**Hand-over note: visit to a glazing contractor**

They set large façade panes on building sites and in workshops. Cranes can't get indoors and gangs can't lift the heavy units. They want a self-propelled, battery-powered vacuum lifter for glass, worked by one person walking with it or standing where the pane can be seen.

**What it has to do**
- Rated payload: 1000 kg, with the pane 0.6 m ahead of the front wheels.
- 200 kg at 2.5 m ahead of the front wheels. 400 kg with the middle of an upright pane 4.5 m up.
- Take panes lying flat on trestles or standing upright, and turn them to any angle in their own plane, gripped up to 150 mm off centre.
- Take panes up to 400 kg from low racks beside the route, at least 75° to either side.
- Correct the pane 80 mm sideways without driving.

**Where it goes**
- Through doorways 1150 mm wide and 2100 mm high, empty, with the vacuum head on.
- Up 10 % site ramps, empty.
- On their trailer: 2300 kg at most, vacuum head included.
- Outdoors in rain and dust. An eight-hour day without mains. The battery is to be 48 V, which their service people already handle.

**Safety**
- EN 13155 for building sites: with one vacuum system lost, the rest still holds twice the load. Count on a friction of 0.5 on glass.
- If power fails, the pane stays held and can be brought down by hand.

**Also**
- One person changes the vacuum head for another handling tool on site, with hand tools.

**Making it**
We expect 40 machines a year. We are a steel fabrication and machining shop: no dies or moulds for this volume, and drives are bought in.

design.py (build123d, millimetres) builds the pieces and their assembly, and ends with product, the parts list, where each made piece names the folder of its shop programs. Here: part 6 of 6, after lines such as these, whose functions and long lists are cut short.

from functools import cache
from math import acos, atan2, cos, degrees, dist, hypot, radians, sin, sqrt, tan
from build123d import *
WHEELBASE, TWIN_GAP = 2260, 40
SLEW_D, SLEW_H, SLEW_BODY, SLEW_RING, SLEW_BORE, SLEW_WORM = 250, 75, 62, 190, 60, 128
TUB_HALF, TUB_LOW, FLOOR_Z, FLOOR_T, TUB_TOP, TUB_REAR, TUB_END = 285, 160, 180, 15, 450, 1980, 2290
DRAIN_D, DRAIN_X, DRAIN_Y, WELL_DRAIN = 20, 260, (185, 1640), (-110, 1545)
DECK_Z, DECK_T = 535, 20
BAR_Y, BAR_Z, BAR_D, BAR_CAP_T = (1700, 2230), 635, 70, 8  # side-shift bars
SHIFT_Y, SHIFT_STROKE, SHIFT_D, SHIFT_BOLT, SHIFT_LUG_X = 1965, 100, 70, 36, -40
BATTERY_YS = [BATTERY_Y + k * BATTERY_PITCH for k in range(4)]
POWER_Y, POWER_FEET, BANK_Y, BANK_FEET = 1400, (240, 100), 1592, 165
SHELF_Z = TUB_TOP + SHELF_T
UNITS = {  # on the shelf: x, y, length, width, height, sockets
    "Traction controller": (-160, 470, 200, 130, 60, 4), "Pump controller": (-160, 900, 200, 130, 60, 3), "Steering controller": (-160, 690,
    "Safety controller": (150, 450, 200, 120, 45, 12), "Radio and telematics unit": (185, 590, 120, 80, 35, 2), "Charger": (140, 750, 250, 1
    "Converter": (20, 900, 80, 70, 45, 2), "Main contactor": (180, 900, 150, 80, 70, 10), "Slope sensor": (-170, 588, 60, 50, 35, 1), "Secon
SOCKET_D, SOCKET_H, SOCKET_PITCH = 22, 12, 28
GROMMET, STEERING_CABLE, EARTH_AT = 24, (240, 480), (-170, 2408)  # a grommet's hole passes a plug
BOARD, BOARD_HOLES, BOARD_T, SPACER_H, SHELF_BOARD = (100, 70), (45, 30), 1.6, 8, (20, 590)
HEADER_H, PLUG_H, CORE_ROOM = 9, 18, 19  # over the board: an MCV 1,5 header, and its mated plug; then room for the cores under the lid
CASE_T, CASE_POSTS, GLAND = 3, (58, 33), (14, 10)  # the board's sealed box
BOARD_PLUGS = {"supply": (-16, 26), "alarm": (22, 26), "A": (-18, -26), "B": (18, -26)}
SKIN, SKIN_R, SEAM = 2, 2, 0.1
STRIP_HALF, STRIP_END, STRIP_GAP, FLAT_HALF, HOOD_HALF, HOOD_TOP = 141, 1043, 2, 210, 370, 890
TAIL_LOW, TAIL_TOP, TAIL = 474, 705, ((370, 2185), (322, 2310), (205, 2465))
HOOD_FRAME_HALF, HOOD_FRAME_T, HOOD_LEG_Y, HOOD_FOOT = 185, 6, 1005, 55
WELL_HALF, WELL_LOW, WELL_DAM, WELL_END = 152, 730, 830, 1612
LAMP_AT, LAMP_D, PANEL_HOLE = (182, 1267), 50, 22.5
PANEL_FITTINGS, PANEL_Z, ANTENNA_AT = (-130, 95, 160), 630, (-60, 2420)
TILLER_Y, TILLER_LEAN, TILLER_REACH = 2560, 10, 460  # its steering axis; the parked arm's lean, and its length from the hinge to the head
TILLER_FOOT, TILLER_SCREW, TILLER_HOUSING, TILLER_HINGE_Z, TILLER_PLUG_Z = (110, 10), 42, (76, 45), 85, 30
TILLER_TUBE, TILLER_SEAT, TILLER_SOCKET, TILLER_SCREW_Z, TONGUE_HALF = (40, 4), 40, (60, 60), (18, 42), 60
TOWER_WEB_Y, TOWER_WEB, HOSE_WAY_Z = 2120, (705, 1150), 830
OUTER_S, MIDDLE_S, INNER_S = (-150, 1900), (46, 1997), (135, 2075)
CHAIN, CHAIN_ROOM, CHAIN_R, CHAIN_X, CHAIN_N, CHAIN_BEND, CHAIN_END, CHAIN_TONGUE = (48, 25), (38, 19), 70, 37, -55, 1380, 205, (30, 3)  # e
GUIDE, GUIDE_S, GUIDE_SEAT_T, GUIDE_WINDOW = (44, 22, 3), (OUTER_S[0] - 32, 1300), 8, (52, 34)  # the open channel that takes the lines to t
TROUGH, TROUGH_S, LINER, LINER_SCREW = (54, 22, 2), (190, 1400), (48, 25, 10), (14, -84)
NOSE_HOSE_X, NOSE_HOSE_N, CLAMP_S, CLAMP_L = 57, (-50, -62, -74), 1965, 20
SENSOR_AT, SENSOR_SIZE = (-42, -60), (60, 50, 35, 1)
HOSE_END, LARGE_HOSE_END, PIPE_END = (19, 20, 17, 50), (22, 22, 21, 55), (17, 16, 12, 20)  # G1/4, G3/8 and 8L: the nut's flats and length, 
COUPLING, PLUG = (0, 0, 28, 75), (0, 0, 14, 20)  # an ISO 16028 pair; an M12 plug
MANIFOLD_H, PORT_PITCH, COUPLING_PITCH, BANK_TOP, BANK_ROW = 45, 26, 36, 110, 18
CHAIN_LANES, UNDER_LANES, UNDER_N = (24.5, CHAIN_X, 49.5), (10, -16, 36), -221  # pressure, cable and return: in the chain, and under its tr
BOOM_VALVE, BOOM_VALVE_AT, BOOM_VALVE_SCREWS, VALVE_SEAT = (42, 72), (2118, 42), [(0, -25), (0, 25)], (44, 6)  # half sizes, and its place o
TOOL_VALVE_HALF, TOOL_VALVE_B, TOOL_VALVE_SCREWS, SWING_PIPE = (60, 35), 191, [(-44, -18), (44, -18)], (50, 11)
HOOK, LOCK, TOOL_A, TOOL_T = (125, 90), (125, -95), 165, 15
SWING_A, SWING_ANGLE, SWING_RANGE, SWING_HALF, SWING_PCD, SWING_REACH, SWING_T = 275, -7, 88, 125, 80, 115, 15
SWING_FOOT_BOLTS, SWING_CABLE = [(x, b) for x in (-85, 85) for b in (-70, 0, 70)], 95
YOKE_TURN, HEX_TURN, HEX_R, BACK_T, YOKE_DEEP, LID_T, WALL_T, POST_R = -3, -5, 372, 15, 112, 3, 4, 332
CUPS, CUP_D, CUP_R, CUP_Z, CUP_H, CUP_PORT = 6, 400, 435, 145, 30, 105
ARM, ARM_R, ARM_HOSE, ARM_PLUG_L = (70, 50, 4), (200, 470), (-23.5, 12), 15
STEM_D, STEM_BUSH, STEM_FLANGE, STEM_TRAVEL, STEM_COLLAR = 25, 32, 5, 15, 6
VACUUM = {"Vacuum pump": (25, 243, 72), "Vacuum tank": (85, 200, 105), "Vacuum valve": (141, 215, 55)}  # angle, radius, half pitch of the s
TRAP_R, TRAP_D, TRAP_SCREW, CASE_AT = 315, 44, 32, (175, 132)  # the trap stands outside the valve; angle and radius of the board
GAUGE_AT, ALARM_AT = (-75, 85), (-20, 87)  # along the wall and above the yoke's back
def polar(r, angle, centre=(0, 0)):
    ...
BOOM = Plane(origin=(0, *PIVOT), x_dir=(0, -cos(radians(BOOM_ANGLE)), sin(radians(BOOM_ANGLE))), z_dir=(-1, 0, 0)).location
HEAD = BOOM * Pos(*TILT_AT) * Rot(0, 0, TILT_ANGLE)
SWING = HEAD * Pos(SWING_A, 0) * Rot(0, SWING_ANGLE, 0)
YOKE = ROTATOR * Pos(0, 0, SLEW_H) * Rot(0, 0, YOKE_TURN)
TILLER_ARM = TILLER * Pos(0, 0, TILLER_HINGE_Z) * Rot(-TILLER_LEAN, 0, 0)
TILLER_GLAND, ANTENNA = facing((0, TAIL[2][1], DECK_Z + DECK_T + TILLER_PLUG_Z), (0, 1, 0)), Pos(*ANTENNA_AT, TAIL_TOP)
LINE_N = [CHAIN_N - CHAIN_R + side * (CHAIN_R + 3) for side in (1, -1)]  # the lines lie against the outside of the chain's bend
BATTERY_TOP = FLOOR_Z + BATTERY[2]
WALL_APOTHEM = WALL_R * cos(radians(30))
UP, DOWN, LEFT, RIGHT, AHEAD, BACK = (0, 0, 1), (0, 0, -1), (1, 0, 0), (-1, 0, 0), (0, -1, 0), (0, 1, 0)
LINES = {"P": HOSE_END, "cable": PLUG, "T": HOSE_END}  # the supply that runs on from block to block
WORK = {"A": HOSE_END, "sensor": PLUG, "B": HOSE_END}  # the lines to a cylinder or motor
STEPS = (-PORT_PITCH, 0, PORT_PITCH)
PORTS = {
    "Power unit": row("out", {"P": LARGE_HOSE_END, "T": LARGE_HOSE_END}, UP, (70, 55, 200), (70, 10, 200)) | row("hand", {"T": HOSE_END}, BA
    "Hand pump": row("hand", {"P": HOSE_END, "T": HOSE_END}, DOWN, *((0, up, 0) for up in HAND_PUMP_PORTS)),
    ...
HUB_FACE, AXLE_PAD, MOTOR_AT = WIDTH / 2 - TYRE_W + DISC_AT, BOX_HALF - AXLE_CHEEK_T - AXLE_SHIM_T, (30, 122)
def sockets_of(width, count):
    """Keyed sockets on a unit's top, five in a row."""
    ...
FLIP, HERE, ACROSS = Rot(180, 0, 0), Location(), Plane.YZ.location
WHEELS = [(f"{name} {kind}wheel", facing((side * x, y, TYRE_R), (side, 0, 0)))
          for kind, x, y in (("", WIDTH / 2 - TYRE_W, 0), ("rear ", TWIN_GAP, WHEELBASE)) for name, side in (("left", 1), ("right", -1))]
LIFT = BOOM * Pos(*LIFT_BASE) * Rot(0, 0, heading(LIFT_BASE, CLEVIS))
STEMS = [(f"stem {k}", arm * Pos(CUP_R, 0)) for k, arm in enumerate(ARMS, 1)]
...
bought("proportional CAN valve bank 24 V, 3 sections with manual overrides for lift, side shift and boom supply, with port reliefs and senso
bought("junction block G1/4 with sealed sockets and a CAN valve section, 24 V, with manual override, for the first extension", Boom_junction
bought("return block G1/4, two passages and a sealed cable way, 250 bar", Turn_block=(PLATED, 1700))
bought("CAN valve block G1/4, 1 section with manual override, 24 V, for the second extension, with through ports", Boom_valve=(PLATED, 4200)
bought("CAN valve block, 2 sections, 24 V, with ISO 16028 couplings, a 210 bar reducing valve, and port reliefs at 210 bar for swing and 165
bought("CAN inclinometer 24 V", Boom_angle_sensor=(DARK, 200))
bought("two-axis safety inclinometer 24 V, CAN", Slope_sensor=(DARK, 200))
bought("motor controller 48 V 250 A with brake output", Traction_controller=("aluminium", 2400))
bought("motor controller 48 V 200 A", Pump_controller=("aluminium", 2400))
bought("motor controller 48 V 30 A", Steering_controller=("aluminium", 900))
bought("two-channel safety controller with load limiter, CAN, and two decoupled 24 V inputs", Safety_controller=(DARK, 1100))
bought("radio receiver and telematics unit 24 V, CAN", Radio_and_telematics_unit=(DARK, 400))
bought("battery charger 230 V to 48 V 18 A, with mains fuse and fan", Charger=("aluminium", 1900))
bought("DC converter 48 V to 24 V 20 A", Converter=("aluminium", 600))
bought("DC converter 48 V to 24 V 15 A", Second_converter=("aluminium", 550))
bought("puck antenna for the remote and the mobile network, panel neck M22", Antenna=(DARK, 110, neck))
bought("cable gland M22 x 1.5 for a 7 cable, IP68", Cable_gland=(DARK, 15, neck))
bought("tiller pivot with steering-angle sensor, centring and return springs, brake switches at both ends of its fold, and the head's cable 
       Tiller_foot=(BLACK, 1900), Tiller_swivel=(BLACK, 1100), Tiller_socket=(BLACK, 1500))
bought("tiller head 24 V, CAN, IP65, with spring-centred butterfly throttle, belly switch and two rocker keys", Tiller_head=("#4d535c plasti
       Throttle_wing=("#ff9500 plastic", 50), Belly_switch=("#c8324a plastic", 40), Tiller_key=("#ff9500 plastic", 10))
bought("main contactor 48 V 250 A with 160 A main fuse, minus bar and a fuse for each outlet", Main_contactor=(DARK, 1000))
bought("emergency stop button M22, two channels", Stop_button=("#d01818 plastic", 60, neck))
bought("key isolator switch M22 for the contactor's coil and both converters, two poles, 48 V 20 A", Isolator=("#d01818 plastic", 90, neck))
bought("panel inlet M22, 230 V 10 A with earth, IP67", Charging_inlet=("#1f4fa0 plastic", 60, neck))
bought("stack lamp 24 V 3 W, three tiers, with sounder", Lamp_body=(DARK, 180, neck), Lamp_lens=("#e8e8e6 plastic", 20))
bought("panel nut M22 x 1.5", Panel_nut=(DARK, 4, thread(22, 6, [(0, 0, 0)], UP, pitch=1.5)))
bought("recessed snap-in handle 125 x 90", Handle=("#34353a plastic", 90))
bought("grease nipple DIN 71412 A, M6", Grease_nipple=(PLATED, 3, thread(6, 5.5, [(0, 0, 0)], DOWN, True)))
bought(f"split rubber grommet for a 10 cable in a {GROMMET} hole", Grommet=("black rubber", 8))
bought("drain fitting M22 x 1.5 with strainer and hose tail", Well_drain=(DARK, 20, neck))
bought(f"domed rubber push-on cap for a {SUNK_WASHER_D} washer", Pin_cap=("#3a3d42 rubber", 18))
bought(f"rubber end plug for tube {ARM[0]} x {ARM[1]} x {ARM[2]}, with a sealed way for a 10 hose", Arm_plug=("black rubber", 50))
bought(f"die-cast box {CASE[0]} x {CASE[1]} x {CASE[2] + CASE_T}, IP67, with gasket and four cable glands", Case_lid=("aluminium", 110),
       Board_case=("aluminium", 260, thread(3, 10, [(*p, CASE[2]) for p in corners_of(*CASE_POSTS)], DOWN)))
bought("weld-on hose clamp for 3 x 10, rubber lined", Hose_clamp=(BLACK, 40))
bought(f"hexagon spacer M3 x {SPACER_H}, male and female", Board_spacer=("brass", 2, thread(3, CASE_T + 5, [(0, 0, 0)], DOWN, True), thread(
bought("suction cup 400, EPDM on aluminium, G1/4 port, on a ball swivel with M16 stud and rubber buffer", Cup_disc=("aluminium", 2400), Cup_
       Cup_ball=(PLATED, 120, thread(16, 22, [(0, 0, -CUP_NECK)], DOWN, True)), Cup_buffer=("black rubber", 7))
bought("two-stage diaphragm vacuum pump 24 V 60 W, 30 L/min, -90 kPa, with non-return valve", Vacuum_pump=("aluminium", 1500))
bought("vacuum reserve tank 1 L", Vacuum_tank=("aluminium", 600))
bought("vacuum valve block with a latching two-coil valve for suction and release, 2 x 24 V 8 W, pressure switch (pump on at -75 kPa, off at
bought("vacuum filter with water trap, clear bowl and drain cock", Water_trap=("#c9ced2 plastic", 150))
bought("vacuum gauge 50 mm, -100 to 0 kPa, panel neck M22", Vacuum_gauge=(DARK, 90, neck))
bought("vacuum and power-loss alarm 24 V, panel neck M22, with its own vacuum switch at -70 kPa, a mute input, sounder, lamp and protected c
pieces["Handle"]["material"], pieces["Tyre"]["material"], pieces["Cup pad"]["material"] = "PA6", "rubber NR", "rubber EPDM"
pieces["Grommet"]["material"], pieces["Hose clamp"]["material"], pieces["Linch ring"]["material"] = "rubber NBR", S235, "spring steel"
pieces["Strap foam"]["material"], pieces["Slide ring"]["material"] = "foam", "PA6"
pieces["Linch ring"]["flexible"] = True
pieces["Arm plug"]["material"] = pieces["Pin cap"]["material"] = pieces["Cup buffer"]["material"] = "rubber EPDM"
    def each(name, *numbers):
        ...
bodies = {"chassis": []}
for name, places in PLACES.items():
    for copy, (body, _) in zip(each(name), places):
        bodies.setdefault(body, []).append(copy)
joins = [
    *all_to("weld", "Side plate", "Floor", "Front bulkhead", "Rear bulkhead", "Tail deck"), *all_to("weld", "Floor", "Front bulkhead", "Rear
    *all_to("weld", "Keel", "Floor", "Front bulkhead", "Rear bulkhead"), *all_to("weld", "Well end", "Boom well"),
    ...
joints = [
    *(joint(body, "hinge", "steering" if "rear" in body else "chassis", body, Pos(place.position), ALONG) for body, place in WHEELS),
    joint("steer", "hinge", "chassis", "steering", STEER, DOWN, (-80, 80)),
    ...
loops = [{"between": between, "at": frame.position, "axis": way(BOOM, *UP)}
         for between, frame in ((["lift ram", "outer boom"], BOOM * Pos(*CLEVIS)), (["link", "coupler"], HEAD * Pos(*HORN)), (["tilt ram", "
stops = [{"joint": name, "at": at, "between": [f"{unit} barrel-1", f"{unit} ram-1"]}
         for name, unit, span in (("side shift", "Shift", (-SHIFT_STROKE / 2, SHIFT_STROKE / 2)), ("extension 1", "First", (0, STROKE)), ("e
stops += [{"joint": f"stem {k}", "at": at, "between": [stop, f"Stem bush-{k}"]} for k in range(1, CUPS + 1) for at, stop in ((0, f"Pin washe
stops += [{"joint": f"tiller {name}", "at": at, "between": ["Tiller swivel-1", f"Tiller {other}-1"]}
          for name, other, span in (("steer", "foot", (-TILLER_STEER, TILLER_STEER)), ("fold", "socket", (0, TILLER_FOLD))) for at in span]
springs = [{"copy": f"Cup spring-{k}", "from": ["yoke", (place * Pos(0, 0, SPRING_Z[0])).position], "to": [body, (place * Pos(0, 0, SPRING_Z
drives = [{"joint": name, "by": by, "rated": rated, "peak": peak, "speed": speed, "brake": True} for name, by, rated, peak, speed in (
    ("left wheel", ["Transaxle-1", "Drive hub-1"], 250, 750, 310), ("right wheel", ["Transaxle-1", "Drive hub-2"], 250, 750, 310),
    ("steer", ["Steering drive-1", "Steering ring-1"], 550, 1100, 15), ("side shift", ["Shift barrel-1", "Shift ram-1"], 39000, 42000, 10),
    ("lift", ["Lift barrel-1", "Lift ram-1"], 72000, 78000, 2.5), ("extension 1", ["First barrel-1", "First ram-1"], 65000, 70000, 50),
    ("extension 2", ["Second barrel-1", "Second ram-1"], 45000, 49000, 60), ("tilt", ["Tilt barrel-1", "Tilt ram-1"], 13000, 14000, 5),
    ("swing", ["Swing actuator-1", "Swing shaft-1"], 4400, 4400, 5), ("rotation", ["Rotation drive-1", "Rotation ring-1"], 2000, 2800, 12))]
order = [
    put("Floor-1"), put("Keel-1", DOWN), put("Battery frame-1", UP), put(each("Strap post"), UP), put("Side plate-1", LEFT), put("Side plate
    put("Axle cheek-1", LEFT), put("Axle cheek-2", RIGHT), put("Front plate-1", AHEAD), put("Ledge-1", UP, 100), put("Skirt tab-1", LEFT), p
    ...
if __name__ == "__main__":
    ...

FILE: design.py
    # ------------------------------------------------------------ cables and hoses
    # 48 V, 160 A: four batteries in series (35 mm2) -> main fuse and contactor -> a fused outlet each for the traction (70 A, 150 A peak), pump (95 A, 120 A peak)
    #   and steering (10 A, 25 A peak) controllers. The charger (18 A) and the two converters hang on fused outlets ahead of the contactor; the key isolator switches converters and coil.
    # 230 V, 10 A: inlet -> charger, three cores. The inlet's earth also goes to a screw of its own on the chassis.
    # 24 V, 20 A and 15 A: both converters -> safety controller, which runs on either -> CAN and supply to the three motor controllers, tiller, radio, slope sensor, shelf board and valve bank;
    #   from the bank through the tower and energy chain to the tilt, boom and tool valves, and through the slip ring to the two yoke boards (3.5 A each). This cable has a CAN pair and
    #   6 x 1 mm2: valves' supply, release supply, and for each vacuum circuit a minus and a steady supply from its own converter.
    # Drive motor: traction controller, 3 x 16 mm2; its brake (24 V, 2 A) and encoder on the controller's brake output and encoder input, in one signal cable.
    # Pump motor: pump controller, 3 x 16 mm2. Steering motor and encoder: steering controller, one hybrid cable.
    # Cylinders, swing actuator and rotation motor: lift and shift from the valve bank; first extension from the junction, second from the boom valve on the nose, tilt from the section on its barrel;
    #   swing and rotation from the tool valve. Load, stroke and angle sensors plug into the block that drives their axis.
    # Without current, the hand pump feeds the valve bank, the sections are worked by their overrides, and the lift valve's screw lets the boom down.
    # Tiller: throttle, belly switch, keys, steering angle and brake switches in one cable to the safety controller. The rear wheels follow twice the tiller's angle; the machine brakes when the arm is
    #   let go or pressed right down. One key picks an axis of the boom or head and the other moves it. The radio has its antenna outside, on the tail.
    # Stop button: two channels into the safety controller, which drops the contactor's coil, the valves' supply and the release supply. The vacuum stays on the steady supplies.
    # Shelf board: the lamp's three tiers and sounder. Each vacuum circuit has a board and fuse of its own, for its pump (2.5 A), suction coil, release coil, pressure switch and alarm.
    # The board mutes its alarm, by a third core, only from a commanded release to the next suction command; a broken core or a dead board leaves the alarm armed.
    # A release coil is fed only from the release supply, which the safety controller switches in two channels while both release controls of the remote are held; the board reads it back.
    # Each vacuum circuit: three cups -> water trap -> valve -> tank -> non-return valve -> pump. The valve keeps its place without current. Gauge and alarm have their own hoses from the cups' side.
    # The cores of a circuit are drawn as one lead, and the units' plugs, cable ties and the hand-held remote are left off
    cables = []
    RUBBER, POWER, SIGNAL = "black rubber", "#e0600f rubber", "#4a4d52 rubber"
    HEADER_TOP = CASE_T + SPACER_H + BOARD_T + HEADER_H

    def lead(d, finish, *runs, bend=3.5):
        """Each run is a body, a frame and corners in it. A corner is rounded to a radius of `bend` diameters, or to its fourth number."""
        spots = [(body, (frame * Pos(*p[:3])).position) for body, frame, *corners in runs for p in corners]
        radii = [p[3] if p[3:] else bend * d for _, _, *corners in runs for p in corners]
        ways = [(b - a).normalized() for (_, a), (_, b) in zip(spots, spots[1:])]
        through = [[*spots[0], ways[0]]]
        for (body, corner), radius, before, after in zip(spots[1:], radii[1:], ways, ways[1:]):
            reach = radius * tan(radians(before.get_angle(after) / 2))
            through += [[body, corner - before * reach, before], [body, corner + after * reach, after]] if reach > 0.5 else [[body, corner, after]]
        cables.append({"d": d, "finish": finish, "through": [*through, [*spots[-1], ways[-1]]]})

    def fixed(*corners):
        return "chassis", HERE, *corners

    def plug(unit, k, z):
        """Out of a socket on the shelf, up to the height z."""
        if unit == "IO board":
            x, y, top = *(a + b for a, b in zip(SHELF_BOARD, BOARD_PLUGS[k])), HEADER_TOP
        else:
            x, y, _, width, height, count = UNITS[unit]
            x, y, top = x + sockets_of(width, count)[k][0], y + sockets_of(width, count)[k][1], height + SOCKET_H
        return [(x, y, SHELF_Z + top), (x, y, z)]

    def out_of(unit, port, reach):
        """From the end of a fitting straight on to the first corner."""
        (*_, length), point, direction = PORTS[unit][port]
        return *PLACES[unit][0], *(tuple(Vector(point) + Vector(direction) * (length + more)) for more in (0, reach))

    def into(unit, port, reach):
        body, frame, end, corner = out_of(unit, port, reach)
        return body, frame, corner, end

    def in_boom(body, *corners):
        """A run whose corners are s, n and x."""
        return f"{body} boom", BOOM, *((s, n, -x, *radius) for s, n, x, *radius in corners)

    TRACTION, PUMP, STEERING, SAFETY, RADIO, CHARGER, CONVERTER, CONTACTOR, SLOPE, SECOND = UNITS
    for d, finish, z, one, other in (
            (14, POWER, 595, (CONTACTOR, 0), (TRACTION, 0)), (14, POWER, 595, (CONTACTOR, 6), (PUMP, 2)), (8, POWER, 625, (CONTACTOR, 1), (STEERING, 2)),
            (10, POWER, 580, (CONTACTOR, 3), (CHARGER, 1)), (8, POWER, 568, (CONTACTOR, 5), (CONVERTER, 1)), (6, SIGNAL, 595, (CONTACTOR, 2), (SAFETY, 7)),
            (8, SIGNAL, 550, (CONVERTER, 0), (SAFETY, 6)), (6, SIGNAL, 550, (SAFETY, 0), (TRACTION, 3)), (6, SIGNAL, 670, (SAFETY, 1), (STEERING, 1)),
            (6, SIGNAL, 580, (SAFETY, 2), (PUMP, 0)), (6, SIGNAL, 565, (SAFETY, 3), (RADIO, 0)), (8, SIGNAL, 549, (SAFETY, 5), ("IO board", "supply")),
            (6, SIGNAL, 628, (SAFETY, 11), (SLOPE, 0)), (8, POWER, 640, (CONTACTOR, 9), (SECOND, 1)), (8, SIGNAL, 655, (SECOND, 0), (SAFETY, 10))):
        lead(d, finish, fixed(*plug(*one, z), *plug(*other, z)[::-1]))

    post, pole, yard = 210, BATTERY_TOP + 15, HOOD_LEG_Y + 80
    for k, side in enumerate((1, -1, 1)):
        lead(12, RUBBER, fixed((side * post, BATTERY_YS[k] + 11, pole), (side * post, BATTERY_YS[k + 1] - 11, pole)))
    lead(12, "#c01818 rubber", fixed(*plug(CONTACTOR, 7, 583), (215, BATTERY_YS[3], 583), (-post, BATTERY_YS[3], 520), (-post, BATTERY_YS[3], pole + 7)))
    lead(12, RUBBER, fixed(*plug(CONTACTOR, 4, 583), (275, 800, 583), (275, 300, 520), (-post, 270, 520), (-post, 270, pole), (-post, BATTERY_YS[0] - 11, pole)))
    for d, finish, k, z, x in ((16, POWER, 1, 595, 62), (8, SIGNAL, 2, 565, 36)):
        lead(d, finish, fixed(*plug(TRACTION, k, z), (x, 226, z), (x, 226, 305), (x, MOTOR_AT[0] + 88, 305)))
    lead(16, POWER, fixed(*plug(PUMP, 1, 595), (-110, yard, 595), (185, POWER_Y, 595), (185, POWER_Y, FLOOR_Z + 205)))
    x, z = STEERING_CABLE
    lead(10, POWER, fixed(*plug(STEERING, 0, 550), (-240, 950, 550), (-240, 1200, 480), (x, 1300, z), (x, WHEELBASE - SLEW_WORM - 45, z)))
    low, inside_panel = DECK_Z + DECK_T + 16, TAIL[2][1] - 40

    def to_tail(unit, k, z, lane, back):
        """From the shelf along the deck, and in behind the tower."""
        return *plug(unit, k, z), (lane, 960, z), (lane, 1400, low), (lane, back - 60, low), (lane * 0.85, back, low)

    for d, finish, k, *run, back in ((6, SIGNAL, 2, SAFETY, 4, 595, 260, 2400), (7, SIGNAL, 1, CONTACTOR, 8, 565, 245, 2385), (8, RUBBER, 0, CHARGER, 0, 565, -228, 2375)):
        x = PANEL_FITTINGS[k]
        lead(d, finish, fixed(*to_tail(*run, back), (x, back, low), (x, back, PANEL_Z), (x, inside_panel, PANEL_Z)))
    lead(5, RUBBER, fixed(*to_tail(RADIO, 1, 684, -239, 2390), (-100, 2390, low), (*ANTENNA_AT, low), (*ANTENNA_AT, TAIL_TOP - 40)))
    level = TILLER_GLAND.position.Z
    lead(7, SIGNAL, fixed(*to_tail(SAFETY, 9, 548, 230, 2370), (0, 2370, level), (0, inside_panel - 10, level), (0, TILLER_Y - TILLER_HOUSING[0] / 2 - PLUG[3], level)))
    lead(7, SIGNAL, ("tiller", TILLER_ARM, (0, 0, TILLER_SEAT), (0, 0, TILLER_REACH + TILLER_SOCKET[1])))
    earth = PANEL_FITTINGS[0] - 7
    lead(4, "#9cc020 rubber", fixed((earth, inside_panel, PANEL_Z), (earth, EARTH_AT[1], PANEL_Z), (*EARTH_AT, PANEL_Z - 30), (*EARTH_AT, DECK_Z + DECK_T + 3.3)))
    for k, z, x in (("A", 610, -5), ("B", 580, 5)):
        lead(5, SIGNAL, fixed(*plug("IO board", k, z), (60 + 4 * x, yard, z), (LAMP_AT[0] + x, LAMP_AT[1], z), (LAMP_AT[0] + x, LAMP_AT[1], HOOD_TOP - 40)))

    lead(10, SIGNAL, fixed(*plug(SAFETY, 8, 550), (90, 690, 550), (90, yard, 550)), into("Valve bank", "in cable", 230))
    for line, reach in (("P", 60), ("T", 82)):
        lead(16, RUBBER, out_of("Power unit", f"out {line}", reach), into("Valve bank", f"in {line}", reach + 90))
    lead(10, RUBBER, out_of("Hand pump", "hand P", 314), out_of("Valve bank", "hand P", 0)[:3])
    lead(10, RUBBER, out_of("Hand pump", "hand T", 100), into("Power unit", "hand T", 100))
    lead(16, RUBBER, fixed((*WELL_DRAIN, WELL_LOW + SKIN / 2 - 40), (*WELL_DRAIN, 600), (-DRAIN_X, WELL_DRAIN[1], 510), (-DRAIN_X, WELL_DRAIN[1], FLOOR_Z - FLOOR_T)))  # rain from the well

    def looks(line, hose=10, cable=10):
        """Diameter and finish of a line, and how much shorter its fitting is than a hose end."""
        return (cable, SIGNAL, HOSE_END[3] - PLUG[3]) if line in ("cable", "sensor") else (hose, RUBBER, 0)

    for line, x, z in (("A", -276, 385), ("sensor", -212, 425), ("B", -250, 405)):  # side shift
        d, finish, short = looks(line, cable=5)
        lead(d, finish, out_of("Valve bank", f"shift {line}", z - 340 + short), fixed((x, 1720, z), (x, 1830, z), (x, 1830, BAR_Z), (x, SHIFT_Y - SHIFT_D / 2, BAR_Z)))
    for line, x in zip(WORK, (-15, -3, 9)):  # lift, round the foot of its cylinder
        d, finish, short = looks(line, 12, 6)
        lead(d, finish, out_of("Valve bank", f"lift {line}", 50 + short), fixed((x, 1900, 390), (x, 1900, 480)), ("tower", HERE, (x, 1900, 760), (x, 2095, 760), (x, 2095, 880)),
             ("lift barrel", LIFT, (-30, 115, -x)), into("Lift valve", f"lift {line}", 50 + short))
    for line, x in zip(LINES, (42, 56, 70)):  # up through the tower to the boom's tail; the bow behind the web gives the length for the whole lift
        d, finish, short = looks(line, 12)
        lead(d, finish, out_of("Valve bank", f"boom {line}", 50 + short), fixed((x, 1830, 390), (x, 1830, 560)),
             ("tower", HERE, (x, 1830, HOSE_WAY_Z), (x, 2320, HOSE_WAY_Z), (x, 2260, 1075)), into("Boom junction", f"boom {line}", 70 + short), bend=3.8)

    sensor, rear = sockets_of(SENSOR_SIZE[1], 1)[0], OUTER_S[0] - SENSOR_SIZE[2] - SOCKET_H
    lead(6, SIGNAL, in_boom("outer", *((rear - back, SENSOR_AT[1] + sensor[1], SENSOR_AT[0]) for back in (0, 42))), into("Boom junction", "angle sensor", 24))
    for line, reach in zip(WORK, (48, 20, 48)):  # first extension
        lead(*looks(line, cable=5)[:2], out_of("Boom junction", f"first {line}", reach), into("First valve", f"first {line}", reach), bend=4.5 if reach > 20 else 3.5)
    upper, lower = LINE_N
    reach = (upper - lower) / 2
    for line, x, radius, last in zip(LINES, CHAIN_LANES, (44.5, 32, 44.5), (20, 12, 20)):  # along the guide and through the energy chain; the cable is one for such chains
        d, finish, _ = looks(line, 12)
        first = out_of("Boom junction", f"chain {line}", radius + 1)
        s = OUTER_S[0] - MANIFOLD_H - LINES[line][3] - radius - 1
        lead(d, finish, (*first[:3], (*first[3], radius)), in_boom("outer", (s, upper, x, radius), (GUIDE_S[1], upper, x)),
             in_boom("inner", *((CHAIN_BEND + reach, n, x, reach - 0.5) for n in LINE_N), (CHAIN_END + 12, lower, x)), into("Turn block", f"chain {line}", last))
    for line, x in zip(LINES, UNDER_LANES):  # under the trough to the tilt cylinder's valve
        d, finish, short = looks(line)
        lead(d, finish, out_of("Turn block", f"under {line}", 50), in_boom("inner", (TROUGH_S[1] + 65, UNDER_N, x)), into("Tilt barrel", f"under {line}", 35 + short))
    for line, n, reach, *between in (("T", NOSE_HOSE_N[0], 25, (1780, -175, NOSE_HOSE_X)), ("P", NOSE_HOSE_N[1], 15, (1790, -207, 40), (1815, -160, NOSE_HOSE_X)),
                                     ("cable", NOSE_HOSE_N[2], 50, (1820, -220, 30), (1850, -165, NOSE_HOSE_X))):  # up the left web to the boom valve
        d, finish, short = looks(line)
        lead(d, finish, out_of("Tilt barrel", f"nose {line}", reach), in_boom("inner", *between, (1830 - 3 * (n - NOSE_HOSE_N[0]), n, NOSE_HOSE_X), (CLAMP_S, n, NOSE_HOSE_X)),
             into("Boom valve", f"nose {line}", BOOM_VALVE_AT[1] - HOSE_END[3] - n + short))
    for line, n, *between in (("sensor", NOSE_HOSE_N[0], (1390, -185, -NOSE_HOSE_X), (1450, -140, -NOSE_HOSE_X), (1600, -140, -NOSE_HOSE_X)),
                              ("B", NOSE_HOSE_N[1], (1425, -208, -50), (1480, -155, -NOSE_HOSE_X), (1610, -155, -NOSE_HOSE_X)),
                              ("A", NOSE_HOSE_N[2], (1460, -214, -36), (1520, -170, -NOSE_HOSE_X), (1620, -170, -NOSE_HOSE_X))):  # back along the right web to the second cylinder
        d, finish, short = looks(line)
        lead(d, finish, out_of("Second barrel", f"second {line}", 42), in_boom("inner", *between, (1720 - 2 * (n - NOSE_HOSE_N[0]), n, -NOSE_HOSE_X), (CLAMP_S, n, -NOSE_HOSE_X)),
             into("Boom valve", f"second {line}", BOOM_VALVE_AT[1] - HOSE_END[3] - n + short))
    for k, line in enumerate(LINES):  # on to the tool valve, in a bow beside the nose that is long enough for the whole tilt
        d, finish, short = looks(line)
        x = -170
        lead(d, finish, out_of("Boom valve", f"tool {line}", -x - BOOM_VALVE[1] - HOSE_END[3] + short), in_boom("inner", (BOOM_VALVE_AT[0] + STEPS[k], 350 - 16 * k, x)),
             ("coupler", HEAD, (60, 490 - 16 * k, -x)), into("Tool valve", f"tool {line}", 170 - 16 * k), bend=4.5)
    for line in "AB":  # swing
        lead(8, PLATED, out_of("Tool valve", f"swing {line}", 10)[:3], into("Swing actuator", f"swing {line}", 10))
    lead(5, SIGNAL, out_of("Tool valve", "swing sensor", 18), ("coupler", HEAD, (TOOL_A + TOOL_T + SWING_PIPE[1], 90, -TOOL_VALVE_HALF[0] - PLUG[3] - 18)))
    for line, to, front, high in zip(WORK, (205, -112, 170), (3, 13, 3), (265, 265, 245)):  # rotation, over the swing axis
        d, finish, short = looks(line, 8, 5)
        lead(d, finish, out_of("Tool valve", f"rotation {line}", 25 + short),
             ("swing", SWING, (65, high, -to / 3), (40, SLEW_WORM + 40, -to), (60, SLEW_WORM, -to), (SWING_REACH + SWING_T + front, SLEW_WORM, -to)))
    lead(10, SIGNAL, out_of("Tool valve", "yoke cable", 30), ("swing", SWING, (SWING_CABLE, 195, 0), (SWING_CABLE, 20, 0)))

    def radial(angle, r, side, z):
        return *polar(side, angle + 90, polar(r, angle)), z

    def from_board(name, z):
        """Out of a yoke board's plug and through its gland, up to the height z."""
        x, y = BOARD_PLUGS[name]
        return [radial(CASE_AT[0], CASE_AT[1] - y, x, height) for height in (BACK_T + HEADER_TOP, z)]

    (pump, pump_r, _), (tank, tank_r, _), (valve, valve_r, _) = VACUUM.values()
    wall, inside, side, arm_z = HEX_TURN + 180, WALL_APOTHEM + WALL_T / 2 - 40, ARM_HOSE[0], BACK_T + ARM[1] / 2 + ARM_HOSE[1]
    for turn, finish in ((0, "#c8202a rubber"), (180, "#1d4e9e rubber")):  # each circuit holds every second cup
        frame = YOKE * Rot(0, 0, turn)
        lead(8, SIGNAL, ("yoke", frame, radial(CASE_AT[0], 4.5, 0, -1), radial(CASE_AT[0], 4.5, 0, 106), *from_board("supply", 106)[::-1]))
        lead(5, SIGNAL, ("yoke", frame, *from_board("A", 99), radial(valve, valve_r - 20, 65, 99), radial(valve, valve_r - 20, 27, 99)))
        lead(5, SIGNAL, ("yoke", frame, *from_board("B", 98), radial(pump, 110, 0, 98), radial(pump, 150, 0, 89), radial(pump, pump_r - 62, 0, 89)))
        lead(5, SIGNAL, ("yoke", frame, *from_board("alarm", 106), radial(wall, 200, 2, 106), *(radial(wall, r, ALARM_AT[0] + 4, ALARM_AT[1]) for r in (inside - 25, inside))))
        for r, (u, z) in ((valve_r + 26, GAUGE_AT), (valve_r - 3, (ALARM_AT[0] - 4, ALARM_AT[1]))):
            lead(6, finish, ("yoke", frame, radial(valve, r, 32, 79), radial(wall, inside - 37, u, z), radial(wall, inside, u, z)))
        for by in (-9, 9):
            lead(10, finish, ("yoke", frame, radial(valve, valve_r + 42, by, 45), radial(valve, TRAP_R - TRAP_D / 2 - 1, by, 45)))
        lead(10, finish, ("yoke", frame, radial(pump, tank_r, 36, 75), (*polar(tank_r / cos(radians((tank - pump) / 2)), (pump + tank) / 2), 75), radial(tank, tank_r, -43, 75)))
        lead(10, finish, ("yoke", frame, radial(tank, tank_r, 43, 75), (*polar(tank_r / cos(radians((valve - tank) / 2)), (valve + tank) / 2), 75), radial(valve, tank_r, -32, 75)))
        for arm, outlet, z, inward, *over_the_back in ((120, 7, 55, 120, radial(120, 117, side, 52)), (240, 0, 77, 70, radial(240, 100, side, 75)),
                                                       (0, -20, 78, 60, radial(HEX_TURN, 45, 8, 90), radial(HEX_TURN, 178, 0, 80))):
            tail, loop = CUP_R + CUP_PORT + 20, CUP_R + 178
            lead(10, finish, ("yoke", frame, radial(valve, valve_r - 42, outlet, z), radial(valve, inward, outlet, z), *over_the_back, radial(arm, ARM_R[0] + 10, side, arm_z - 10), radial(arm, ARM_R[1] - 60, side, arm_z),
                              radial(arm, ARM_R[1] + 25, side, arm_z), radial(arm, loop, -60, arm_z)),
                 (f"cup {(arm + turn) % 360 // 60 + 1}", frame, radial(arm, loop, 0, CUP_Z - 15), radial(arm, tail, 0, CUP_Z - 15)))

    product = {
        "name": "Glazing robot with a six-cup vacuum yoke",
        "yearly": 40,
        "pieces": pieces,
        "bodies": bodies,
        "joins": joins,
        "joints": joints,
        "loops": loops,
        "stops": stops,
        "springs": springs,
        "drives": drives,
        # The controller runs both extensions out together. Its limiter reads lift pressure, boom angle, tilt, strokes, swing, side shift, steering and slope,
        # and keeps each tyre under 1500 kg, the boom's mouth under 18 kN m and 6 degrees of slope in hand against tipping sideways. That allows, cups facing ahead,
        # 1000 kg up to 0.75 m ahead of the tyres and 3.3 m high, 700 kg at 1.35 m, 260 kg at full reach and 500 kg at full height;
        # with the head swung aside, 500 kg up to 2.2 m high and 200 kg above. On a slope of over 2 degrees it stops every outward move,
        # and with a load or the boom out the machine creeps at 1 km/h and brakes on a ramp
        # Vacuum: at the alarm's -70 kPa one circuit's three cups press with 26 kN and, at a friction of 0.5, hold 13 kN in shear. EN 13155 asks a factor of 2 of each circuit on a building site,
        # so there the limiter allows the 1000 kg only with the pane within 10 degrees of flat, and 590 kg at any other tilt. Keyed to workshop use it counts both circuits, which hold 2.4 times 1000 kg at any tilt.
        "tools": [{"on": "Yoke back-1", "at": (YOKE * Pos(0, 0, CUP_Z + CUP_H)).position, "payload_kg": 1000}],
        "rolls": {"along": AHEAD, "wheels": [[body, f"Tyre-{k}"] for k, (body, _) in enumerate(WHEELS, 1)]},
        "cables": cables,
        "order": order,
        "carries": [{"on": each("Cup disc"), "newtons": 9810}],
        "spec": {"grams": 1750000 + 200000, "volts": 48},
        "show": [
            {"move": {"roll": 500, "lift": -8, "tilt": 6, "swing": 7, "tiller fold": 35}, "seconds": 1.2},
            {"move": {"extension 1": 250, **{body: STEM_TRAVEL for body, _ in STEMS}}, "seconds": 0.7},
            {"move": {"lift": 30, "extension 1": 900, "extension 2": 900, "tilt": -32, **{body: 0 for body, _ in STEMS}}, "seconds": 1.6},
            {"move": {"rotation": 90, "swing": 50, "side shift": 45, "steer": 44, "tiller steer": 22}, "seconds": 1.2},
            {"move": {"lift": 0, "extension 1": 0, "extension 2": 0, "tilt": 0, "swing": 0, "side shift": 0, "steer": 0, "tiller steer": 0, "tiller fold": 0, "rotation": 180}, "seconds": 1.6},
        ],
    }
